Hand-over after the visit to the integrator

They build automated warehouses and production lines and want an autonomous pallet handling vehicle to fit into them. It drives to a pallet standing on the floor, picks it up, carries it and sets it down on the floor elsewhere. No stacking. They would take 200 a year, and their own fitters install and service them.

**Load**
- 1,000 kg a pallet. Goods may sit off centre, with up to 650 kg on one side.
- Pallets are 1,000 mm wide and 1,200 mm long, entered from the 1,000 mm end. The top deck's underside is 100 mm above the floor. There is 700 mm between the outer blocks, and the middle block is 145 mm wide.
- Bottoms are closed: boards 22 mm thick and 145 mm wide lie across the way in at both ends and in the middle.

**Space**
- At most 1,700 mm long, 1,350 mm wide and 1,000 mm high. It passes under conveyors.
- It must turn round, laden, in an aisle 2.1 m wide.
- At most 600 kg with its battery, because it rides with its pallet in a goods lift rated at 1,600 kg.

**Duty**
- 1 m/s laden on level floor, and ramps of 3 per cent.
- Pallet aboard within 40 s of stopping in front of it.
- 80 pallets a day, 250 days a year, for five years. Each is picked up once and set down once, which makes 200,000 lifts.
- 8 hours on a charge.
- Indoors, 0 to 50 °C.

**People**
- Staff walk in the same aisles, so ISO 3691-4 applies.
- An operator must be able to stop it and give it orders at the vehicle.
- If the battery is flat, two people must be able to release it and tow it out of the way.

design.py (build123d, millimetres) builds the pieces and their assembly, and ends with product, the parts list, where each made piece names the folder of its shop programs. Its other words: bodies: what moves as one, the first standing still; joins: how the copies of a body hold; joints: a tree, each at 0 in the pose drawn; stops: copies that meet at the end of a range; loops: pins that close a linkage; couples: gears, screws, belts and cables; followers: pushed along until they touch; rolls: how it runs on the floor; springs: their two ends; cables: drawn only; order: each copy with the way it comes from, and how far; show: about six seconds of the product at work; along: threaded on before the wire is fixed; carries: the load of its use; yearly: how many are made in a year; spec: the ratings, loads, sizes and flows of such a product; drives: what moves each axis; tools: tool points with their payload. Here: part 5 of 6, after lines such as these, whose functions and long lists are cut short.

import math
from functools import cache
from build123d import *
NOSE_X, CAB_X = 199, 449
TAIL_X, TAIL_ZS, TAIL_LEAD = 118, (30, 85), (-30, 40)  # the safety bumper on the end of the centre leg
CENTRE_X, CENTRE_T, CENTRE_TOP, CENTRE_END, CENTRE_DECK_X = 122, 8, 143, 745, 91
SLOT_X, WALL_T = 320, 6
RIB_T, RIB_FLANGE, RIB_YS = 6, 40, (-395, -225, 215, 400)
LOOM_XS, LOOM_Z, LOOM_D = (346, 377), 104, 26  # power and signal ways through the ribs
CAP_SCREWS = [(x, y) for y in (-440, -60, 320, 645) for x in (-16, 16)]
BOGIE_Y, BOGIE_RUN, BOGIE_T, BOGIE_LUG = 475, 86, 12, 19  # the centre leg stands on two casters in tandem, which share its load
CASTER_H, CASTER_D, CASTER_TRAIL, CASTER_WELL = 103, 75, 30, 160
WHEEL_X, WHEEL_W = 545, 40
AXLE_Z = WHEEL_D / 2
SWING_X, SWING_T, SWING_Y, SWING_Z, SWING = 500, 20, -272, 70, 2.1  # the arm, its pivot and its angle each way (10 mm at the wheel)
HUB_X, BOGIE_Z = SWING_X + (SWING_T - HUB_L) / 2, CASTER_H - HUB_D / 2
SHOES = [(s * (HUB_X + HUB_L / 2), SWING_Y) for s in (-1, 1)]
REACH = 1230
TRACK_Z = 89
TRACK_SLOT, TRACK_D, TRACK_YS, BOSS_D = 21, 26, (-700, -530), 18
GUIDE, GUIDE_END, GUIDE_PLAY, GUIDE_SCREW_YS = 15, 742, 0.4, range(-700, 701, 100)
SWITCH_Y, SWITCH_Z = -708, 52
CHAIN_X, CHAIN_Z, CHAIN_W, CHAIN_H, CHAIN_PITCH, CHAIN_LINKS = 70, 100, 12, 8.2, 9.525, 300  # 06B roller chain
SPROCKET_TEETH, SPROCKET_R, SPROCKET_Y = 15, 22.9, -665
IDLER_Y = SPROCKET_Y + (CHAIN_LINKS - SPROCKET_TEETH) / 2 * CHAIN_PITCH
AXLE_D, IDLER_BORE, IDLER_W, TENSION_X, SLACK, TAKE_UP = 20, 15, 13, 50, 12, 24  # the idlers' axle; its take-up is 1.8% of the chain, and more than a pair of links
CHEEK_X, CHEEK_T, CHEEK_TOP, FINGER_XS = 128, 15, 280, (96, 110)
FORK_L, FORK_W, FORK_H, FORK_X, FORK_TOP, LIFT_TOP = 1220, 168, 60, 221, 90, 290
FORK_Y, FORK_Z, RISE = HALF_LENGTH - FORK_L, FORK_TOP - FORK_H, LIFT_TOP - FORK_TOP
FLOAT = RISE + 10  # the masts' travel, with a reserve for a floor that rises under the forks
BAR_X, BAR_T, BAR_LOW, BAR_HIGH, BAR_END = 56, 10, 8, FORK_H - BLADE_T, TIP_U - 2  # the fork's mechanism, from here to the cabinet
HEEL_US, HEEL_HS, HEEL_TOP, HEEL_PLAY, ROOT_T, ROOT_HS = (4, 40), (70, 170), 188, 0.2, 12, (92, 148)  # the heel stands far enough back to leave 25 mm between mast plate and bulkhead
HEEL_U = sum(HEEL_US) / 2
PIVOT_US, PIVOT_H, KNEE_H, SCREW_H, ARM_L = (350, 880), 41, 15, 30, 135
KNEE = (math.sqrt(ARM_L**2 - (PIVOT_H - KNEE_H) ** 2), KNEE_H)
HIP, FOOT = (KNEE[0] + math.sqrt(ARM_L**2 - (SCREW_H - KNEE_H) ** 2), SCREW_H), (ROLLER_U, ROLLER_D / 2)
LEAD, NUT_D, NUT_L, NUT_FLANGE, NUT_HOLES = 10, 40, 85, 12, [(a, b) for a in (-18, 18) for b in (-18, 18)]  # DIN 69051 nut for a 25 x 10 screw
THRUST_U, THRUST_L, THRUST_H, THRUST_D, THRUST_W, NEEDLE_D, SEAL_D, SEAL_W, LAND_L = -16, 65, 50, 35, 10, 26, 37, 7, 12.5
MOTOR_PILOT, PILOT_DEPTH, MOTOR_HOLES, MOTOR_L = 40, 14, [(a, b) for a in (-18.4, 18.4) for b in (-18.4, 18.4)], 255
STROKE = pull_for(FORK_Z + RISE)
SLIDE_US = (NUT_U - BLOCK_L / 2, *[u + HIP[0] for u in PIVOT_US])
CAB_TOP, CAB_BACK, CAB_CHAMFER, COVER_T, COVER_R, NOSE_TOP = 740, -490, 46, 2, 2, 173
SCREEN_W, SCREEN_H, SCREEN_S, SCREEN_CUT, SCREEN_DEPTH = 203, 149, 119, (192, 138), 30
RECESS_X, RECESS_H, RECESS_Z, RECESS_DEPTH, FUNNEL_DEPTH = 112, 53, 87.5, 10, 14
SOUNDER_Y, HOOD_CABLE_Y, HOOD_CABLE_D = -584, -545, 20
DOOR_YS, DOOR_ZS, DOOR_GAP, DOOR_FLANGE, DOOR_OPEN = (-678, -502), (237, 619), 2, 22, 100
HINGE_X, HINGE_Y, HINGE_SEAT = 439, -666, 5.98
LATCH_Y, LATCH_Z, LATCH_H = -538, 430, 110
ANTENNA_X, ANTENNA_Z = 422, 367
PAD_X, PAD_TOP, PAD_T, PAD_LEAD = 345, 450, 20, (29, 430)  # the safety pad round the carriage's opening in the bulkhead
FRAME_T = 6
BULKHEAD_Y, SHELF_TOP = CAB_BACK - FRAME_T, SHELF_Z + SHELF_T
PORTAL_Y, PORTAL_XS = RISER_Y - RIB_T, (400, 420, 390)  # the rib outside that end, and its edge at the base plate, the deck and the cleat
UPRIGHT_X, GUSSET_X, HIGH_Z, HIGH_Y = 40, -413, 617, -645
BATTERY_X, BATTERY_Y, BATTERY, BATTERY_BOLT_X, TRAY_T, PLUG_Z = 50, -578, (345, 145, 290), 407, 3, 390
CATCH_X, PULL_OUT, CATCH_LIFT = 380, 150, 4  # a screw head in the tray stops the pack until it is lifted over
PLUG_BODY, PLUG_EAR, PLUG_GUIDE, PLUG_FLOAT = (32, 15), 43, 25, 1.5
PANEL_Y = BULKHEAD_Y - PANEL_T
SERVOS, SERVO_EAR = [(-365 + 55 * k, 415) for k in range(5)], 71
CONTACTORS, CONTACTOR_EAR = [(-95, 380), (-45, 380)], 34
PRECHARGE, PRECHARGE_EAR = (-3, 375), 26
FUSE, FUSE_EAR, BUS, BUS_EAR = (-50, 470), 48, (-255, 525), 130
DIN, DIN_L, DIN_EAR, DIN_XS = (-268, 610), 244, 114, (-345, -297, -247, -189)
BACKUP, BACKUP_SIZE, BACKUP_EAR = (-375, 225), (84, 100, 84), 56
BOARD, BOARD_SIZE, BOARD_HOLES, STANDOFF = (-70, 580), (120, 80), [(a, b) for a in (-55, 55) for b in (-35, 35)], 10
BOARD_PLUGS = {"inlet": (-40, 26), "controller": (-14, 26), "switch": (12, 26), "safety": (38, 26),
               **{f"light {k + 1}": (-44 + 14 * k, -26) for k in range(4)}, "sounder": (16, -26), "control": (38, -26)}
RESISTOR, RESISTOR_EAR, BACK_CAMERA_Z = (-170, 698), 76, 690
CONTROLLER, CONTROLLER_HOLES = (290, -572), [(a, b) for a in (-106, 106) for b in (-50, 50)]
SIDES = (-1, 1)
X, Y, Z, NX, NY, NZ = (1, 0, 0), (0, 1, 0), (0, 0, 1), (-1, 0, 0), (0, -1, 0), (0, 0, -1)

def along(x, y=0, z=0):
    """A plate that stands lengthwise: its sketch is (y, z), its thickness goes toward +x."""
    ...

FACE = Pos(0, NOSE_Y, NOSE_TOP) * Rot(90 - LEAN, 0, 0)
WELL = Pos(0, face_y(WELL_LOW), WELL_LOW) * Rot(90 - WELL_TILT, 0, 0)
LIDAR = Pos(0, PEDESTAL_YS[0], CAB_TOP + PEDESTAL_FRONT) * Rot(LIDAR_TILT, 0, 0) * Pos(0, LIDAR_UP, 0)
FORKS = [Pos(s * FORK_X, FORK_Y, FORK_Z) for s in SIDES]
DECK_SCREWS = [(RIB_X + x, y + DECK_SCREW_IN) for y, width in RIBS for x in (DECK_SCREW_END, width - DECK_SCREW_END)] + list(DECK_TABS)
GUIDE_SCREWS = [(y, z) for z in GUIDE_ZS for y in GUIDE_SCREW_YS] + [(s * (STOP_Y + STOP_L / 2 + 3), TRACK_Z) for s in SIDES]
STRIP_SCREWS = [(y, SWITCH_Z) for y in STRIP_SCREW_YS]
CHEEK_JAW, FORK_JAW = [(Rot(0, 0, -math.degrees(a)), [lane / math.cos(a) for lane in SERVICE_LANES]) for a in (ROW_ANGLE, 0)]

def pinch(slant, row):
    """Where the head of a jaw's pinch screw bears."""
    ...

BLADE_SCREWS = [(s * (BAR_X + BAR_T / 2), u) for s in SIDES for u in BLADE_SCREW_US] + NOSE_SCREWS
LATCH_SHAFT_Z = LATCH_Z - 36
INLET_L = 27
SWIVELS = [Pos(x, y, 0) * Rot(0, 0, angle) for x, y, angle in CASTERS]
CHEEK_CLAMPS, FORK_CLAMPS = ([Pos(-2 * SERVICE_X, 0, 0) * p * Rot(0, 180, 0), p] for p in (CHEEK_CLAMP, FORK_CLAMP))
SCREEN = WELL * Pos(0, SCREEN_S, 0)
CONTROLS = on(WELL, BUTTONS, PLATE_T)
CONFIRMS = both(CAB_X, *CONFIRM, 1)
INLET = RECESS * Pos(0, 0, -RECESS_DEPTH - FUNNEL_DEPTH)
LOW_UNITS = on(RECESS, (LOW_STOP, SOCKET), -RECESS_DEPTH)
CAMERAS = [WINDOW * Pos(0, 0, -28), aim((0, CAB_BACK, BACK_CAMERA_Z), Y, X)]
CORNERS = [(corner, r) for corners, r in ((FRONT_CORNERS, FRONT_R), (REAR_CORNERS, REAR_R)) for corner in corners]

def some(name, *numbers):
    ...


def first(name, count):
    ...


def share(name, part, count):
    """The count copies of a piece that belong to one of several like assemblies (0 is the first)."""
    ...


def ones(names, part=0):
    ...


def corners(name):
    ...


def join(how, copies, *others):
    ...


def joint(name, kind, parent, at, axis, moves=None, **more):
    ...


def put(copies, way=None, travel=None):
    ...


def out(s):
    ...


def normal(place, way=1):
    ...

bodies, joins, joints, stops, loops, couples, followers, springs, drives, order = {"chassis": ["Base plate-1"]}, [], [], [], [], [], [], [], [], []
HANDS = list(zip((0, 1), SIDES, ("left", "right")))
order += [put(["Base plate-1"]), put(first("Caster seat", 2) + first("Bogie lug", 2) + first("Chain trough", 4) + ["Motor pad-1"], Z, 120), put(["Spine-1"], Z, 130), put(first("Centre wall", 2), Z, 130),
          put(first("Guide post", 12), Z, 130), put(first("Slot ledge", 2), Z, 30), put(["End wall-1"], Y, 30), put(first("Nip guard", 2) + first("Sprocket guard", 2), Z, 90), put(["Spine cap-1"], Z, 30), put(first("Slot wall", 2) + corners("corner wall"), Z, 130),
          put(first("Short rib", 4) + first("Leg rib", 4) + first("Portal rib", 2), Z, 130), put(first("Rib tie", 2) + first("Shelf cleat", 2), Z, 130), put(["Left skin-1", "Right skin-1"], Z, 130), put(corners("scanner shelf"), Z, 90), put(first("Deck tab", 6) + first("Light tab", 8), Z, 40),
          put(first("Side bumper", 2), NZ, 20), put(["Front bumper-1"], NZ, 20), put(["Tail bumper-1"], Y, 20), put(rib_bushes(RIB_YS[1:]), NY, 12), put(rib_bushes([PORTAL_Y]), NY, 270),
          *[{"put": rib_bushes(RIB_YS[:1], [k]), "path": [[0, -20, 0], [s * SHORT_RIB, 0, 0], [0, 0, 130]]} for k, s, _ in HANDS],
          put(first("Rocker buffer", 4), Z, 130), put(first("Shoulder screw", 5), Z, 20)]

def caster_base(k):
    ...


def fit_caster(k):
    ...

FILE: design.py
# laden, each drive wheel bears 2.2 kN, each front caster 2 kN and each of the bogie's 2.4 kN at most; with the forks on their own legs 0.5 kN is left on the rear casters
for k, s, hand in HANDS:
    arm, wheel = f"{hand} suspension", f"{hand} wheel"
    plate, lugs, bushes = f"{hand.title()} suspension arm-1", share("Pivot lug", k, 2), share("Suspension bush", k, 2)
    bodies[arm] = [plate] + ones("Arm hub, Caster perch, Traction gearmotor", k) + bushes + share("Traction screw", k, 4) + caster_base(k)
    bodies[wheel] = ones("Traction output, Wheel hub, Tyre", k) + share("Wheel screw", k, 6)
    join("weld", ones("Arm hub, Caster perch", k), plate)
    join("weld", lugs, f"Pivot shoe-{k + 1}")
    join("press", bushes, f"Arm hub-{k + 1}")
    join("press", lugs, f"Suspension pin-{k + 1}")
    join("press", ones("Tyre", k), f"Wheel hub-{k + 1}")
    # the floor sets the angle of a rocker and of the bogie: each stands on both of its wheels
    joint(arm, "hinge", "chassis", (*SHOES[k], SWING_Z), X, range=[-SWING, SWING], holds_by="load")
    joint(wheel, "hinge", arm, (s * WHEEL_X, 0, AXLE_Z), NX)
    stops += [{"joint": arm, "at": end, "between": [plate, buffer]} for end, buffer in zip((SWING, -SWING), share("Rocker buffer", k, 2))]
    drives += [{"joint": wheel, "by": ones("Traction gearmotor, Traction output", k), "rated": 43, "peak": 129, "speed": 970, "brake": True}]
    order += [{"group": f"{hand} tyred wheel", "steps": [put(ones("Wheel hub", k)), put(ones("Tyre", k), out(s), 50)]},
              {"group": f"{hand} pivot", "steps": [put(ones("Pivot shoe", k)), put(lugs, Z, 20)]},
              {"group": f"{hand} drive unit", "steps": [
                  put([plate]), put(ones("Arm hub", k), out(s), 70), put(ones("Caster perch", k), out(-s), 20), put(bushes[:1], out(-s), 25), put(bushes[1:], out(s), 25),
                  put([f"@{hand} pivot"], NZ, 80), put(ones("Suspension pin", k), out(-s), 120),
                  put(ones("Traction gearmotor, Traction output", k), out(-s), 80), put(share("Traction screw", k, 4), out(s), 40),
                  put([f"@{hand} tyred wheel"], out(s), 70), put(share("Wheel screw", k, 6), out(s), 60)]},
              put([f"@{hand} drive unit"], Z, 160), put(share("Shoe screw", k, 4), Z, 140), *fit_caster(k), *fit_caster(k + 2)]

bushes = share("Suspension bush", 2, 2)
bodies["bogie"] = ["Bogie plate-1", "Arm hub-3"] + bushes + caster_base(4) + caster_base(5)
join("weld", ["Arm hub-3"], "Bogie plate-1")
join("press", bushes, "Arm hub-3")
join("press", first("Bogie lug", 2), "Suspension pin-3")
joint("bogie", "hinge", "chassis", (0, BOGIE_Y, BOGIE_Z), X, range=[-SWING, SWING], holds_by="load")
stops += [{"joint": "bogie", "at": end, "between": ones("Bogie plate, Spine")} for end in (-SWING, SWING)]
order += [{"group": "bogie", "steps": [put(["Bogie plate-1"]), put(["Arm hub-3"], NZ, 20), put(bushes[:1], NX, 25), put(bushes[1:], X, 25), *fit_caster(4), *fit_caster(5)]},
          put(["@bogie"], NZ, 130), put(["Suspension pin-3"], NX, 190)]

for k, (swivel, carrier) in enumerate(zip(SWIVELS, ("left suspension", "right suspension", "chassis", "chassis", "bogie", "bogie")), 1):
    bodies |= {f"caster swivel {k}": some("Caster fork", k), f"caster wheel {k}": some("Caster wheel", k)}
    axle = swivel * along(0, CASTER_TRAIL, CASTER_D / 2)
    joint(f"caster swivel {k}", "hinge", carrier, swivel.position + Vector(0, 0, CASTER_H - 12), Z)
    joint(f"caster wheel {k}", "hinge", f"caster swivel {k}", axle.position, normal(axle))

# reach
link_screws = first("Drag chain screw with thread lock", 8)
bodies["carriage"] = (ones("Carriage plate, Mast plate") + first("Carriage cheek", 2) + first("Roller boss", 4) + first("Track roller", 4) + first("Chain anchor", 2) + first("Anchor screw", 4)
                      + first("Roller lug", 4) + first("Side roller", 4) + first("Side roller washer", 4) + first("Side roller nut", 4) + first("Cable duct", 2) + first("Duct screw", 4)
                      + first("Chain bracket", 2) + some("Drag chain end", 3, 4) + link_screws[4:] + first("Mast", 4) + first("Mast screw", 16)
                      + first("Carriage cable clamp", 2) + first("Carriage clamp screw", 4) + first("Pinch screw", 2))
bodies["cross shaft"] = ones("Cross shaft, Reach output") + first("Shaft key", 3) + first("Drive sprocket", 2) + first("Sprocket set screw", 2)
join("weld", first("Carriage cheek", 2), "Carriage plate-1", "Mast plate-1")
join("weld", first("Chain bracket", 2), "Carriage plate-1")
joint("reach", "slide", "chassis", (0, sum(TRACK_YS) / 2, TRACK_Z), Y, "carriage", range=[0, REACH])
joint("cross shaft", "hinge", "chassis", (0, SPROCKET_Y, CHAIN_Z), NX)
stops += [{"joint": "reach", "at": 0, "between": ["Track roller-3", "End buffer-3"]}, {"joint": "reach", "at": REACH, "between": ["Track roller-4", "End buffer-4"]}]
# the gearmotor turns the cross shaft, and both chains draw the carriage; the couple is written from the carriage's side, for one chain
couples += [{"follows": "cross shaft", "drive": "reach", "ratio": math.degrees(1 / SPROCKET_R), "between": ["Chain anchor-2", "Drive sprocket-2"], "belt": "Chain-2"}]
drives += [{"joint": "reach", "by": ones("Reach gearmotor, Reach output"), "rated": 950, "peak": 2800, "speed": 300, "brake": True}]
order += [put(first("Guide bar", 4), NY, 2 * GUIDE_END + 40), put(first("Drag chain end", 2), Z, 130), put(link_screws[:4], Z, 130)]
for k, s, hand in HANDS:
    idler = f"{hand} idler"
    bodies[idler] = ones("Idler sprocket", k)
    join("press", share("Roller boss", k, 2), f"Carriage cheek-{k + 1}")
    join("weld", share("Roller lug", k, 2), f"Carriage cheek-{k + 1}")
    joint(idler, "hinge", "chassis", (s * CHAIN_X, IDLER_Y, CHAIN_Z), NX)
    couples += [{"follows": idler, "drive": "cross shaft", "between": ones("Drive sprocket, Idler sprocket", k), "belt": f"Chain-{k + 1}"}]
    inward = lambda mm: {"path": [[-s * mm, 0, 0], [0, 0, 130]]}
    down_track = lambda name: [{"put": [copy], "path": [[0, way * 180, 0], *inward(35)["path"]]} for copy, way in zip(share(name, k, 2), (s, -s))]
    order += [*down_track("Stop block"), put(share("Guide screw", k, len(GUIDE_SCREWS)), out(s), 30), *down_track("End buffer"),
              put(ones("Wear strip", k), out(s), 20), put(share("Strip screw", k, len(STRIP_SCREWS)), out(s), 20), put(ones("Reach switch", k), out(s), 45), {"put": ones("Switch nut", k), **inward(36)}]
under_cheek = lambda name: [{"put": share(name, k, 2), "path": [[0, 0, 11.5], [s * 30, 0, 0]]} for k, s, _ in HANDS]
order += [{"group": "carriage frame", "steps": [
    put(["Carriage plate-1"]), put(["Carriage cheek-1"], NX, 20), put(["Carriage cheek-2"], X, 20), put(["Mast plate-1"], Y, 20), put(first("Chain bracket", 2), NY, 40), put(first("Roller lug", 4), NZ, 20),
    put(some("Drag chain end", 3, 4), NZ, 20), put(link_screws[4:], NZ, 30), put(first("Side roller", 4), NZ, 30), *under_cheek("Side roller washer"), *under_cheek("Side roller nut"),
    *[put(copies, out(-s), 25) for k, s, _ in HANDS for copies in (ones("Cable duct", k), share("Duct screw", k, 2))],
    *[put(copies, out(s), 25) for k, s, _ in HANDS for copies in (ones("Carriage cable clamp", k), share("Carriage clamp screw", k, 2))]]},
          {"put": ["@carriage frame"], "path": [[0, 0, 1], [0, 0, 220]]}]
# the side rollers go in with their eccentrics backed off, and are then set to the strips
for k, s, _ in HANDS:
    order += [put(share("Roller boss", k, 2), out(s), 40),
              {"put": share("Track roller", k, 2), "path": [[-s * 58, 0, 0], [0, 5, 0], [0, 0, 130]]}]
order += [put(first("Chain anchor", 2), Z, 130), put(first("Anchor screw", 4), NY, 30),
          {"group": "keyed shaft", "steps": [put(["Cross shaft-1"]), put(first("Shaft key", 3), Z, 15)]},
          {"group": "reach drive", "steps": [put(ones("Reach gearmotor, Reach output")), put(["@keyed shaft"], X, 130), put(["Drive sprocket-1"], NX, 40), put(["Drive sprocket-2"], X, 40),
                                             put(first("Sprocket set screw", 2), NZ, 50)]},
          put(["@reach drive"], Z, 200), put(first("Reach motor screw", 4), Z, 40),
          {"group": "tensioner", "steps": [put(["Idler axle-1"]), put(["Idler sprocket-1"], NX, 30), put(["Idler sprocket-2"], X, 30), put(first("Idler clip", 2), Z, 30)]},
          {"put": ["@tensioner"], "path": [[0, -SLACK, 0], [0, 0, 80]]}, put(first("Tension nut", 2), Z, 60), put(first("Tension screw with thread lock", 2), Y, 75),
          {"put": first("Chain", 2), "in_place": "threaded"}]

# forks: the ball screw pulls both hips toward their links, so the legs unfold; after 30 mm their rollers stand on the floor, and the whole fork rises in its masts
for k, s, hand in HANDS:
    at = lambda u, h, x=0: (FORKS[k] * Pos(x, u, h)).position
    frame, bar, screw, lift, rise = (f"{hand} {word}" for word in ("fork frame", "drawbar", "ball screw", "lift", "float"))
    side_bars, drawbars, trunnions, thrusts, masts = (share(name, k, 2) for name in ("Side bar", "Drawbar", "Trunnion pin", "Thrust bearing", "Mast"))
    heels = share("Lower heel roller", k, 2) + share("Heel roller", k, 2)
    collar_washers, washers, nuts = (share(name, k, 4) for name in ("Collar washer", "Heel washer", "Heel nut"))
    slides, circlips, blade_screws = share("Slide block", k, 6), share("Circlip", k, 6), share("Blade screw", k, len(BLADE_SCREWS))
    bodies[frame] = (ones("Fork blade, Root plate, Thrust block, Tip plate, Lead conduit, Needle bearing, Screw seal, Lift gearmotor, Tip sensor, Tip bumper", k) + side_bars + thrusts + heels + collar_washers + washers + nuts
                     + blade_screws + share("Frame pin", k, 2) + share("Lift motor screw", k, 4) + share("Tip sensor screw", k, 2) + share("Tip bumper screw", k, 2)
                     + ones("Cable arm, Fork cable clamp", k) + share("Fork clamp screw with thread lock", k, 2) + ones("Pinch screw", k + 2))
    bodies[bar] = drawbars + ones("Nut block, Ball nut", k) + trunnions + slides + circlips[:2] + share("Nut screw", k, 4) + share("Trunnion set screw", k, 2)
    bodies[screw] = ones("Ball screw, Seal land, Lock nut, Screw key, Lift output", k)
    join("weld", side_bars, *ones("Root plate, Thrust block, Tip plate", k))
    join("weld", ones("Lead conduit", k), side_bars[1 - k])
    join("weld", ones("Cable arm", k), f"Thrust block-{k + 1}")
    join("press", ones("Needle bearing, Screw seal", k), f"Thrust block-{k + 1}")
    join("press", ones("Seal land", k), f"Ball screw-{k + 1}")
    # the float has no drive of its own: the fork's weight holds it on the masts' lower ends until the legs carry the fork
    joint(rise, "slide", "carriage", at(HEEL_U, sum(HEEL_HS) / 2), Z, frame, range=[0, FLOAT], holds_by="load")
    joint(lift, "slide", frame, at(SLIDE_US[1], SCREW_H), NY, bar, range=[0, STROKE], after={rise: RISE})
    joint(screw, "hinge", frame, at(THRUST_U + THRUST_L / 2, SCREW_H), Y)
    stops += [{"joint": rise, "at": end, "between": [roller, masts[0]]} for end, roller in ((0, heels[0]), (FLOAT, heels[2]))]
    stops += [{"joint": lift, "at": end, "between": [slides[0], side_bars[0]]} for end in (0, STROKE)]
    # the gearmotor turns the screw, which pulls the drawbar; the couple is written from the drawbar's side
    couples += [{"follows": screw, "drive": lift, "ratio": 360 / LEAD, "between": ones("Ball screw, Ball nut", k), "unit": True}]
    # 500 kg and the fork's own weight ask 21 kN where the blade meets a pallet 100 mm up, and 4 kN at the top; 650 kg ask 27 kN for the first half second
    drives += [{"joint": lift, "by": ones("Lift gearmotor, Lift output", k), "rated": 24800, "peak": 36000, "speed": 20, "brake": True}]
    fitting = []
    for q, u in enumerate(PIVOT_US):
        n, leg, link, roller = 2 * k + q, *(f"{hand} {word} {q + 1}" for word in ("leg", "link", "roller"))
        plates, links, clips, bushes = *(share(name, n, 2) for name in ("Leg plate", "Knee link", "Pin clip")), share("Arm bush", n, 4)
        bodies[leg] = plates + ones("Knee hub, Hip hub, Knee pin, Knee cross pin, Top pin, Hub set screw, Foot pin", n) + clips + circlips[2 * q + 2:2 * q + 4]
        bodies[link] = links + ones("Link web", n) + bushes
        bodies[roller] = ones("Load roller", n)
        join("weld", plates, *ones("Knee hub, Hip hub", n))
        join("weld", links, f"Link web-{n + 1}")
        join("press", ones("Knee hub, Knee pin", n), f"Knee cross pin-{n + 1}")
        for e in (0, 1):
            join("press", bushes[e::2], links[e])
        joint(leg, "hinge", bar, at(u + HIP[0], SCREW_H), X)
        joint(link, "hinge", frame, at(u, PIVOT_H), X)
        joint(roller, "hinge", leg, at(u + FOOT[0], FOOT[1]), X)
        loops += [{"between": [link, leg], "at": list(at(u + KNEE[0], KNEE_H)), "axis": X}]
        order += [{"group": f"links {n + 1}", "steps": [put(ones("Link web", n)), put(links[:1], NX, 20), put(links[1:], X, 20), put(bushes[::3], NX, 15), put(bushes[1:3], X, 15)]},
                  {"group": f"leg {n + 1}", "steps": [
                      put(plates[:1]), put(ones("Knee hub, Hip hub", n), X, 30), put(plates[1:], X, 30), put(ones("Load roller", n), NZ, 60), put(ones("Foot pin", n), X, 110), put(clips, Z, 30),
                      put([f"@links {n + 1}"], Z, 60), put(ones("Knee pin", n), X, 120), put(ones("Knee cross pin", n), NZ, 35)]}]
        fitting += [put([f"@leg {n + 1}"], NZ, 70), put(ones("Frame pin, Top pin", n), X, 170), put(ones("Hub set screw", n), NZ, 25)]
    for e, way in enumerate(SIDES):
        join("press", slides[e::2], drawbars[e])
        order += [{"group": f"drawbar {2 * k + e + 1}", "steps": [put([drawbars[e]]), put(slides[e::2], out(-way), 20)]}]
        fitting += [put([trunnions[e]], out(way), 60), put([f"Trunnion set screw-{2 * k + e + 1}"], NZ, 25), put([f"@drawbar {2 * k + e + 1}"], out(way), 30), put(circlips[e::2], out(way), 10),
                    put(heels[e::2], out(way), 30), *[put(copies[e::2], out(-way), 20) for copies in (collar_washers, washers, nuts)]]
    order += [{"group": f"{hand} screw unit", "steps": [put(ones("Nut block", k)), put(ones("Ball screw, Ball nut", k), Y, 340), put(share("Nut screw", k, 4), Y, 30), put(ones("Seal land", k), NY, 110)]},
              {"group": f"{hand} fork", "steps": [
                  put(ones("Thrust block", k)), put(side_bars[:1], NX, 20), put(side_bars[1:], X, 20), put(ones("Root plate, Cable arm", k), NY, 20), put(ones("Tip plate", k), Z, 20), put(ones("Lead conduit", k), NZ, 10),
                  put(ones("Needle bearing", k), NY, 60), put(thrusts[1:], Y, 30), put(ones("Screw seal", k), Y, 15), {"put": [f"@{hand} screw unit"], "path": [[0, 105, 0], [0, 0, 70]]},
                  put(ones("Fork cable clamp", k), out(-s), 25), put(share("Fork clamp screw with thread lock", k, 2), out(-s), 35),
                  put(thrusts[:1], NY, 70), put(ones("Lock nut", k), NY, 60), put(ones("Screw key", k), Z, 30), put(ones("Lift gearmotor, Lift output", k), NY, MOTOR_L), put(share("Lift motor screw", k, 4), Y, 80),
                  *fitting, put(ones("Tip sensor", k), NZ, 40), put(share("Tip sensor screw", k, 2), NZ, 40),
                  {"put": ones("Fork blade", k), "turn": {"at": [0, FORK_Y, FORK_Z + BAR_HIGH], "axis": [1, 0, 0], "angle": 4}, "path": [[0, 40, 5], [0, 0, 200]]},  # its tongue is tucked under the root plate
                  put(blade_screws, Z, 30),
                  put(ones("Tip bumper", k), Y, 30), put(share("Tip bumper screw", k, 2), NZ, 40),
                  put(masts[:1], NX, 20), put(masts[1:], X, 20)]},
              put([f"@{hand} fork"], Y, FORK_L + 300)]
# each hanging fork is then set by a key in the ends of its heel rollers' studs: level with the inner pair, parallel with the outer pair
order += [put(first("Mast screw", 16), NY, 25)]
# the pinch screws go in last, once each cable's loop is set to its length
order += [put(ones("Pinch screw", k), normal(place), 20) for k, place in enumerate([p * pinch(*CHEEK_JAW) for p in CHEEK_CLAMPS] + [p * pinch(*FORK_JAW) for p in FORK_CLAMPS])]

# sensors, lights and decks
order += [put(first("Reader post", 2), Z, 130), put(first("Corner scanner", 4) + ["Code reader-1"], Z, 130), put(first("Sensor screw with thread lock", 10), Z, 130)]
for k, (corner, _) in enumerate(CORNERS):
    order += [{"group": f"light {k + 1}", "steps": [put([corners("light guide")[k]]), put([corners("LED strip")[k]], Z, 15)]},
              {"put": [f"@light {k + 1}"], "path": [list(Plane(corner).x_dir * -15), [0, 0, 40]]}]
order += [put(first("Light washer", 8), Z, 30), put(first("Light screw", 8), Z, 30), put(ones("Left deck, Right deck"), Z, 100), {"put": ["Centre deck-1"], "path": [[0, 260, 0], [0, 0, 100]]},
          put(first("Deck screw", 2 * len(DECK_SCREWS) + len(CAP_SCREWS)), Z, 20)]

# cabinet; the shell's seams are TIG welded and ground flush
RAIL_UNITS = ones("Converter, Control breaker, Safety relay, Network switch")
bodies |= {"door": ones("Battery door, Door latch"), "latch": ones("Latch spindle, Latch cam, Cam screw with thread lock")}
join("weld", ones("Bulkhead, Upright, Gusset, Battery tray"), "Battery shelf-1")
join("weld", ones("Upright, Gusset, Controller shelf"), "Bulkhead-1")
join("weld", ["Controller shelf-1"], "Upright-1")
join("weld", ones("Nose panel, Panel well, Hood"), "Front cover-1")
join("weld", ["Panel well-1"], "Hood-1")
join("weld", ["Pedestal saddle-1"], "Pedestal base-1")
join("weld", first("Weld stud", 4), "Nose panel-1")
join("weld", first("Shell tab", 6) + first("Door lug", 2) + ["Door stop-1"], "Hood-1")
join("press", first("Clinch nut", 4), "Pedestal base-1")
join("glue", ["Bulkhead pad-1"], "Bulkhead-1")
join("snap", ["Hood cable bush-1"], "Hood-1")
join("snap", RAIL_UNITS, "DIN rail-1")
join("snap", ["Door latch-1"], "Battery door-1")
for k in (1, 2):
    join("press", some("Door pin", k), f"Door lug-{k}")
# the latch is a bought unit whose handle locks the spindle; the handle is drawn shut, as part of its housing
joint("door", "hinge", "chassis", (HINGE_X, HINGE_Y, sum(DOOR_ZS) / 2), NZ, range=[0, DOOR_OPEN], after={"latch": 90}, holds_by=["Latch cam-1", "Hood-1"])
joint("latch", "hinge", "door", (CAB_X - 10, LATCH_Y, LATCH_SHAFT_Z), NX, range=[0, 90], holds_by=ones("Latch spindle, Door latch"))
stops += [{"joint": "door", "at": 0, "between": ones("Battery door, Door stop")}, {"joint": "door", "at": DOOR_OPEN, "between": ones("Battery door, Hood")}]
order += [
    {"group": "panel", "steps": [put(["Electrical panel-1"]), put(first("Servo drive", 5) + first("Contactor", 2) + first("Board post", 4) + ones("Precharge resistor, Main fuse, Bus block, DIN rail"), NY, 30),
                                 put(first("Equipment screw with thread lock", 20) + first("DIN rail screw with thread lock", 2) + ["Distribution board-1"], NY, 110), put(first("Board screw", 4) + RAIL_UNITS, NY, 110)]},
    {"group": "cabinet frame", "steps": [
        put(["Battery shelf-1"]), put(["Bulkhead-1"], Y, 20), put(ones("Upright, Gusset, Battery tray"), NY, 200), put(["Controller shelf-1"], Z, 30), put(["Catch screw-1"], Z, 20),
        put(["Battery plug-1"], NX, 40), put(first("Plug screw", 2), NX, 20), put(["@panel"], NY, 200), put(first("Panel screw", 4) + ["Brake resistor-1"], NY, 120), put(some("Equipment screw with thread lock", 21, 22), NY, 50),
        put(first("Antenna", 2) + ["Depth camera-2", "Bulkhead pad-1"], Y, 20), put(first("Back camera screw", 2), NY, 20), put(["Controller-1"], NY, 160), put(first("Controller screw", 4), Z, 30)]},
    put(["@cabinet frame"], Z, 200), put(first("Shelf screw", 4), NZ, 25), put(["Backup supply-1"], NY, 220), put(some("Equipment screw with thread lock", 23, 24), NY, 100),
    {"put": ["Battery-1"], "path": [[PULL_OUT - 5, 0, 0], [0, 0, CATCH_LIFT], [260, 0, 0]]}, put(["Battery screw-1"], Z, 30),
    {"group": "lidar head", "steps": [put(["Pedestal base-1"]), put(first("Clinch nut", 4), Z, 90), put(["Pedestal saddle-1"], Z, 90),
                                      put(ones("Lidar, Lidar dome window"), normal(LIDAR), 20), put(first("Lidar screw with thread lock", 4), normal(LIDAR, -1), 80)]},
    {"group": "front camera", "steps": [put(["Camera hood-1"]), put(["Depth camera-1"], normal(FACE), 40), put(first("Front camera screw", 2), normal(FACE, -1), 15)]},
    {"group": "low recess", "steps": [put(["Recess insert-1"]), put(ones("Low emergency stop button, Stop collar"), NY, 60), put(ones("Service socket, Charging inlet"), NY, 60), put(some("Ring nut", 8, 9, 10), Y, 45)]},
    {"group": "door leaf", "steps": [put(["Battery door-1"]), put(ones("Door latch, Latch spindle"), X, 40)]},
    {"group": "shell", "steps": [
        put(["Front cover-1"]), put(["Nose panel-1"], NY, 50), put(["Panel well-1"], Y, 100), put(["Hood-1"], Z, 620), put(first("Shell tab", 6) + ["Door stop-1"], Y, 30), put(first("Door lug", 2), NX, 30),
        put(first("Weld stud", 4), Y, 15), put(["@low recess"], Y, 40), put(first("Stud nut", 4), Y, 15),
        put(["@front camera"], normal(FACE, -1), 30), put(first("Camera hood screw", 2), normal(FACE), 15), put(["Control plate-1"], normal(WELL), 80),
        put(ones("Touchscreen, Touchscreen glass"), normal(WELL), 100), put(first("Push button", 3) + ones("Selector switch, Brake release switch, Emergency stop button, Power button"), normal(WELL), 100),
        put(first("Ring nut", 7) + ["Screen clamp-1"], normal(WELL, -1), 45), put(first("Screen screw with thread lock", 2), normal(WELL, -1), 15),
        *[step for k, s, _ in HANDS for step in (put(some("Push button", k + 4), out(s), 50), put(some("Ring nut", k + 12), out(-s), 45))],
        put(["Sounder-1"], Z, 50), put(["Ring nut-11", "Hood cable bush-1"], NZ, 45), put(["@lidar head"], Z, 30), put(first("Pedestal screw with thread lock", 4), NZ, 15),
        put(["@door leaf"], X, 40), put(first("Door washer", 2), NX, 30), put(["Door pin-1"], NZ, 20), put(["Door pin-2"], Z, 20), put(["Latch cam-1"], NX, 30), put(["Cam screw with thread lock-1"], NX, 20)]},
    put(["@shell"], NY, 320), put(first("Shell screw", 6), Y, 20)]

# ================================================================ electrics
# 51.2 V  battery, 40 Ah, 120 A plug -> fuse 100 A -> two contactors in series -> bus block, on 25 mm2 cores. The power button switches the battery's own output on and off.
#         The first contactor charges the drives through the resistor across the second, which closes 1 s later.
# 58 V    charging inlet -> the battery's fused charge port, on two 10 mm2 cores (40 A); the inlet is dead until a charger bridges its pilot pins.
# 51.2 V  bus block, with a 40 A fuse each -> five servo drives, 25 A (60 A peak), on 2 x 4 mm2. The first drive's chopper switches the brake resistor.
#         Left and right traction, 750 W, 19 A (57 A peak): a 13 mm hybrid cable with 2.5 mm2 phases, brake and encoder. Reach, 400 W, 10 A (30 A peak): an 11 mm one with 1.5 mm2.
#         Left and right lift, 600 W, 15 A (22 A peak): in each drag chain a 7.5 mm chain cable of 4 x 1.5 mm2, a 6 mm one for brake and encoder, and a 4.5 mm one of eight cores
#         for the fork tip's bumper and sensor; all are rated for a radius of 5 d where they flex, and 4 d where they lie still.
#         From the carriage's clamp to the fork's, each hangs in a service loop 220 mm long, set between two marks on its jacket, which takes up the fork's whole float.
# 24 V    fuse -> breaker 10 A -> converter 240 W, on 4 mm2 -> distribution board, 4 A in use, with a fused branch each for the controller (1 A), the network switch (1.6 A),
#         the safety relay (0.5 A), and the four corner lights and the sounder (0.4 A), which the controller switches through the board's MOSFETs.
# 24 V    network switch -> lidar, four corner scanners, code reader and touchscreen, on their Ethernet cables; the service socket has data only.
# 24 V    converter -> backup supply, which keeps its own battery charged -> brake release switch -> the release inputs of both traction brakes, 1 A for 20 minutes, on 2 x 0.75 mm2.
#         The vehicle can be towed while the key is held over, with the main battery flat or out; let go, the key springs back and the brakes close.
# 5 V     controller -> two depth cameras, on USB. The controller reads two buttons and the selector, and the battery, the drives and the safety relay on CAN.
# Stop    both stop buttons, the brake release switch, the three safety edges, the tail bumper, both tip bumpers, the bulkhead pad and the OSSD pairs of the four safety scanners,
#         each in two channels -> safety relay -> both contactor coils, and the STO inputs that are looped through the drives with CAN; the brakes close without power.
#         None of this passes the controller or the network switch. The panel's third push button resets the relay,
#         if the one on each side of the cabinet has been pressed in the last 20 s. The tip sensors and both reach switches are its inputs too: 35 of 36 are used.
#         The relay reads the safety channels of the traction and reach encoders on the same loop, and switches the scanners' fields by speed, direction and reach.
#         Away from home, the vehicle can't drive; the rear fields then leave out the forks and the pallet and guard both sides of them, and the tip bumpers guard the way ahead of the forks.
#         Lowered forks run out at 150 mm/s at most, and stop within 12 mm; over the last 200 mm of its way home the reach is held to 50 mm/s, and stops within 5 mm even when laden.
#         The scanners don't see a wedge along each closed side. Their fields overlap outside it, and whoever crosses the band that borders it latches the stop until the relay is reset.
# The plugs at the leads' ends, the ties along their ways, and the service loop that lets the shell come off are not drawn
RED, ORANGE, JACKET, DATA, YELLOW = "#c0281e rubber", "#e8791a rubber", "black rubber", "#2f7d5a rubber", "#e8c21a rubber"
TRACTION_D, REACH_D, MAIN_D, FEEDER_D, SIGNAL_D, LEAD_D = 13, 11, 10, 9, 5, 3.5
SPINE_LANES = (23, 15.5, 9.5)  # where a fork's cables lie beside the spine
LOOP_Y, DROP_Z, OVER_Z = -640, 190, 134  # where the panel's wiring turns back, where looms fan out under the shelf, and their height over a traction motor
cables = []


def to(x=None, y=None, z=None, bend=None):
    """The next corner of a cable: what is left out stays as it was."""
    return x, y, z, bend


def point(place, x=0, y=0, z=0):
    return tuple((place * Pos(x, y, z)).position)


def laid(d, *way, bend=None):
    """A cable's points, straight from corner to corner, with round bends. A body's name among the corners carries those that follow it."""
    body, corners, radii = "chassis", [], []
    for step in way:
        if isinstance(step, str):
            body = step
        else:
            corners.append((body, Vector(*[tuple(corners[-1][1])[k] if v is None else v for k, v in enumerate(step[:3])])))
            radii.append((*step, None)[3] or bend or 4 * d)
    runs = [b - a for (_, a), (_, b) in zip(corners, corners[1:])]
    ways = [run.normalized() for run in runs]
    turns = [0] + [math.tan(math.radians(a.get_angle(b)) / 2) for a, b in zip(ways, ways[1:])] + [0]
    through = [(*corners[0], ways[0])]
    for k, (body, at) in enumerate(corners[1:-1], 1):
        radius = min(radii[k], *[(runs[n].length - 0.5) / (turns[n] + turns[n + 1] + 1e-9) for n in (k - 1, k)])
        through += [(body, at - ways[k - 1] * radius * turns[k], ways[k - 1]), (body, at + ways[k] * radius * turns[k], ways[k])] if turns[k] > 0.01 else [(body, at, ways[k])]
    return through + [(*corners[-1], ways[-1])]


def cable(d, finish, *way, bend=None, then=()):
    """Lays a cable along its corners, and then on through points that have their own body and heading."""
    through = [*laid(d, *way, bend=bend), *then]
    cables.append({"d": d, "finish": finish, "through": [[body, [round(v, 1) for v in at], [round(v, 3) for v in way]] for body, at, way in through]})


def terminal(at, depth, x=0, z=0):
    """A terminal of something on the electrical panel."""
    return at[0] + x, PANEL_Y - depth, at[1] + z


def rail_unit(k, depth, x=0, z=0):
    return terminal((DIN_XS[k], DIN[1]), depth, x, z)


def board_plug(name):
    return terminal(BOARD, STANDOFF + 1.6, *BOARD_PLUGS[name])


def into_controller(y, z):
    return [to(y=y, z=z), to(x=CONTROLLER[0] - 98)]


def up_to_controller(port):
    return [to(x=CONTROLLER[0] - 80 + 20 * port), to(z=HIGH_Z + FRAME_T + 43), to(y=CONTROLLER[1] - 60)]


def up_to_relay(x, z):
    return [to(x=DIN_XS[2] + x), to(z=DIN[1] + z), to(y=PANEL_Y - 100)]


def to_leg(start, s, x, y, z):
    """Forward to its lane at y, across the cabinet at height z, and down past the corner of the shelf at x."""
    return [start, to(y=LOOP_Y), to(y=y, z=z), to(x=s * x), to(z=DROP_Z)]


def through_ribs(s, x, z):
    """Along an outer leg through the ribs' signal holes, and over the traction motor."""
    x, z = s * (LOOM_XS[1] + x), LOOM_Z + z
    return [(x, -620, z), to(y=RIB_YS[1] + 25), to(y=-110, z=OVER_Z + z - LOOM_Z), to(y=80), to(y=RIB_YS[2] - 25, z=z)]


# power
PLUG_X, (K1, K2), INLET_Y = UPRIGHT_X - 16, CONTACTORS, point(INLET, z=6 - INLET_L)[1]
cable(MAIN_D, RED, (PLUG_X, BATTERY_Y - 13, PLUG_Z), to(x=FUSE[0] + 28), to(z=FUSE[1]), terminal(FUSE, 40, 28))
cable(MAIN_D, RED, terminal(FUSE, 36, -28, -5), to(z=445), terminal(K1, 61, 12, 25), terminal(K1, 61, 12, 5))
cable(MAIN_D, RED, terminal(K1, 61, -12, -5), to(z=335), to(x=K2[0] + 12), terminal(K2, 61, 12, -5))
cable(MAIN_D, RED, terminal(K2, 61, -12, 5), to(z=475), to(y=PANEL_Y - 15, z=BUS[1] + 7), terminal(BUS, 15, 123, 7))
cable(MAIN_D, JACKET, (PLUG_X, BATTERY_Y + 10, PLUG_Z), to(x=-10), to(z=470), to(y=PANEL_Y - 15, z=BUS[1] - 8), terminal(BUS, 15, 123, -8))
for s, finish in zip(SIDES, (RED, JACKET)):
    cable(7, finish, (4 * s, INLET_Y, RECESS_Z + 7), to(z=200), (16 + 4 * s, -702, 280), to(z=310), (PLUG_X + 5, -690 - 5 * s, PLUG_Z + 8 + 4 * s), to(y=BATTERY_Y - PLUG_BODY[0]))
cable(LEAD_D, JACKET, (-8, INLET_Y, RECESS_Z), to(x=-24), to(z=200), (-12, -702, 280), to(z=310), (-12, -690, PLUG_Z - 6), to(x=PLUG_X + 5, y=-650), to(y=BATTERY_Y - PLUG_BODY[0]))
cable(2, RED, terminal(PRECHARGE, 16, 0, -12), to(y=PANEL_Y - 58), terminal(K2, 58, 17, -2))
cable(2, RED, terminal(PRECHARGE, 16, 0, 12), to(y=PANEL_Y - 40), to(z=K2[1] + 36), to(x=K2[0] + 2, y=PANEL_Y - 58), to(z=K2[1]), to(x=K2[0] - 7))
for servo_at in SERVOS:
    cable(FEEDER_D, JACKET, terminal(BUS, 30, servo_at[0] - BUS[0], 7), to(y=LOOP_Y), to(z=servo_at[1] + 45), terminal(servo_at, 100, 0, 45))
cable(6, JACKET, (RESISTOR[0] - 69, BULKHEAD_Y - 17, RESISTOR[1] - 18), to(x=-410), to(y=-540, z=600), to(z=460), to(x=SERVOS[0][0] - 21))
cable(SIGNAL_D, RED, terminal(FUSE, 40, -28), to(y=-600), to(z=543), to(x=DIN_XS[1]), to(z=DIN[1] - 20), rail_unit(1, 75, 0, -20))
cable(SIGNAL_D, RED, rail_unit(1, 75, 0, 20), to(y=-625), to(x=DIN_XS[0]), rail_unit(0, 100, 0, 20))
cable(SIGNAL_D, JACKET, rail_unit(0, 100, 7, -20), to(y=-625), to(z=BUS[1] - 8), to(y=PANEL_Y - 30))
cable(6, JACKET, rail_unit(0, 90, 15, 32), to(z=672), to(x=board_plug("inlet")[0]), to(z=board_plug("inlet")[2]), board_plug("inlet"))
cable(SIGNAL_D, JACKET, board_plug("controller"), to(y=-560), *into_controller(-560, 652))
cable(SIGNAL_D, JACKET, board_plug("switch"), to(y=-545), to(z=642), to(x=DIN_XS[3] + 20))
cable(SIGNAL_D, JACKET, board_plug("safety"), to(y=-570), to(z=682), to(x=DIN_XS[2]), to(z=DIN[1] + 45))

# stop circuit and buses
behind = lambda k: (point(CONTROLS[k], z=-38), point(CONTROLS[k], z=-64))
cable(LEAD_D, YELLOW, *behind(3), to(y=-636, z=560), to(x=DIN_XS[2] + 18), to(z=DIN[1] - 8), to(y=PANEL_Y - 100))
cable(LEAD_D, YELLOW, behind(4)[0], point(CONTROLS[4], z=-56), to(x=25), to(x=-10, y=-630, z=566), to(x=DIN_XS[2] + 18, y=-622), to(z=DIN[1] - 16), to(y=PANEL_Y - 100))
cable(LEAD_D, YELLOW, *behind(1), to(x=DIN_XS[2] + 12, z=DIN[1] + 66), to(y=PANEL_Y - 52), to(z=DIN[1] + 45))
for place, s, x in zip(CONFIRMS, SIDES, (-15, 22)):  # from the cabinet's sides, under the hood's top
    cable(LEAD_D, YELLOW, point(place, z=-38), to(x=s * 396), to(y=-562, z=722), to(x=DIN_XS[2] + x), to(z=DIN[1] + 45))
cable(LEAD_D, YELLOW, point(LOW_UNITS[0], z=-36), to(y=-698), to(x=-81, z=120), to(z=450), to(y=-648), to(z=554), to(x=DIN_XS[2] + 18), to(z=DIN[1]), to(y=PANEL_Y - 100))
cable(LEAD_D, YELLOW, rail_unit(2, 100, -16, -20), to(y=-615), to(z=496), to(x=K1[0] - 18), to(y=PANEL_Y - 14), to(z=K1[1] + 28))
cable(LEAD_D, YELLOW, rail_unit(2, 100, 30, -28), to(y=-627), to(z=489), to(x=K1[0] - 24), to(y=PANEL_Y - 22), to(z=438), to(x=K2[0] - 17, y=PANEL_Y - 14), to(z=K2[1] + 28))
cable(SIGNAL_D, YELLOW, rail_unit(2, 100, 12, -26), to(y=-652), to(z=SERVOS[0][1] + 5), to(x=SERVOS[0][0]), terminal(SERVOS[0], 100, 0, 5))
cable(LEAD_D, YELLOW, (CHEEK_X - 38, SWITCH_Y, SWITCH_Z), to(x=64), to(y=-702, z=280), to(z=427), to(y=-663), *up_to_relay(30, -23))
cable(LEAD_D, YELLOW, (38 - CHEEK_X, -SWITCH_Y, SWITCH_Z), to(x=-68), to(x=-81, y=660), to(y=-680), to(x=-76, y=-704, z=90), to(z=437), to(y=-641), *up_to_relay(25, -28))
cable(3, YELLOW, (TAIL_LEAD[0], CENTRE_END + WALL_T, TAIL_LEAD[1]), to(y=720), to(x=-81, y=660), to(y=-680), to(x=-70, y=-709, z=80), to(z=361), to(y=-656), *up_to_relay(26, -24))
cable(3, YELLOW, (PAD_LEAD[0], CAB_BACK, PAD_LEAD[1]), to(y=-520), to(z=660), to(y=-530, z=690), to(x=DIN_XS[2] + 26), to(z=DIN[1] + 45))
for a, b in zip(SERVOS, SERVOS[1:]):
    cable(SIGNAL_D, DATA, terminal(a, 100, 4, -5), to(y=-622), to(x=b[0] - 4), terminal(b, 100, -4, -5))
cable(SIGNAL_D, DATA, terminal(SERVOS[-1], 100, 0, 5), to(y=-662), *up_to_controller(0))
cable(LEAD_D, DATA, (PLUG_X, BATTERY_Y, PLUG_Z + 10), to(x=8), *into_controller(BATTERY_Y, 637))
cable(SIGNAL_D, DATA, rail_unit(3, 40, -10, 45), *into_controller(PANEL_Y - 40, 680))
cable(LEAD_D, DATA, board_plug("control"), to(y=-552), to(x=-2), *into_controller(-552, 666))

# brake release
BACKUP_FACE = PORTAL_Y - BACKUP_SIZE[2]
from_release = lambda x, y: (point(CONTROLS[4], x, y, -38), point(CONTROLS[4], x, y, -52))
cable(LEAD_D, JACKET, rail_unit(0, 100, -10, -28), to(y=-663), to(z=486), to(x=-381), to(z=BACKUP[1] + 30), to(y=BACKUP_FACE))
cable(LEAD_D, RED, *from_release(-6, 2), to(y=-709, z=494), to(x=-393), to(z=BACKUP[1] + 10), to(y=BACKUP_FACE))

# the cabinet's controls and sensors
for k, lane, y, z in ((0, [], -572, 676), (2, [to(y=-610)], -610, 642), (5, [], -602, 648)):
    cable(LEAD_D, JACKET, *behind(k), *lane, *into_controller(y, z))
cable(LEAD_D, JACKET, *behind(6), to(x=PLUG_X, y=-622), to(z=460), to(x=PLUG_X + 5, y=BATTERY_Y + 18, z=430), to(z=PLUG_Z + PLUG_BODY[1]))
cable(SIGNAL_D, DATA, point(SCREEN, -30, -50, -SCREEN_DEPTH), point(SCREEN, -30, -50, -SCREEN_DEPTH - 25), to(x=-120), to(x=DIN_XS[3] + 14, z=DIN[1] + 4), rail_unit(3, 90, 14, 4))
cable(SIGNAL_D, DATA, point(LIDAR, 0, 24), point(LIDAR, 0, 24, -25), to(z=705), to(x=DIN_XS[3] + 12), to(z=DIN[1] + 45))
cable(LEAD_D, JACKET, (0, SOUNDER_Y, CAB_TOP - 38), to(z=690), to(x=board_plug("sounder")[0], y=-588, z=660), to(z=board_plug("sounder")[2]), board_plug("sounder"))
cable(SIGNAL_D, DATA, point(LOW_UNITS[1], z=-38), to(y=-696), to(x=80, z=120), to(z=456), to(y=-657), to(x=0), to(z=546), to(x=DIN_XS[3] - 15), to(z=DIN[1] - 26), to(y=PANEL_Y - 90))
cable(SIGNAL_D, JACKET, point(CAMERAS[0]), point(CAMERAS[0], z=-20), (0, -662, 345), *up_to_controller(1))
cable(SIGNAL_D, JACKET, point(CAMERAS[1]), to(y=-520), to(x=120, z=670), to(x=CONTROLLER[0] - 98))
cable(3, JACKET, (ANTENNA_X + 2, BULKHEAD_Y - 3, ANTENNA_Z + 5), to(z=600), to(y=-520, z=652), to(x=CONTROLLER[0] + 98))
cable(3, JACKET, (-ANTENNA_X, BULKHEAD_Y - 3, ANTENNA_Z + 5), to(z=620), to(y=-534, z=680), to(x=-380, z=715), to(x=250), to(z=HIGH_Z + FRAME_T + 62))
cable(REACH_D, ORANGE, (0, SPROCKET_Y + 40, CHAIN_Z + 170), to(z=326), to(x=-110), (-170, -663, 335), terminal(SERVOS[2], 161, 0, -45), terminal(SERVOS[2], 100, 0, -45))
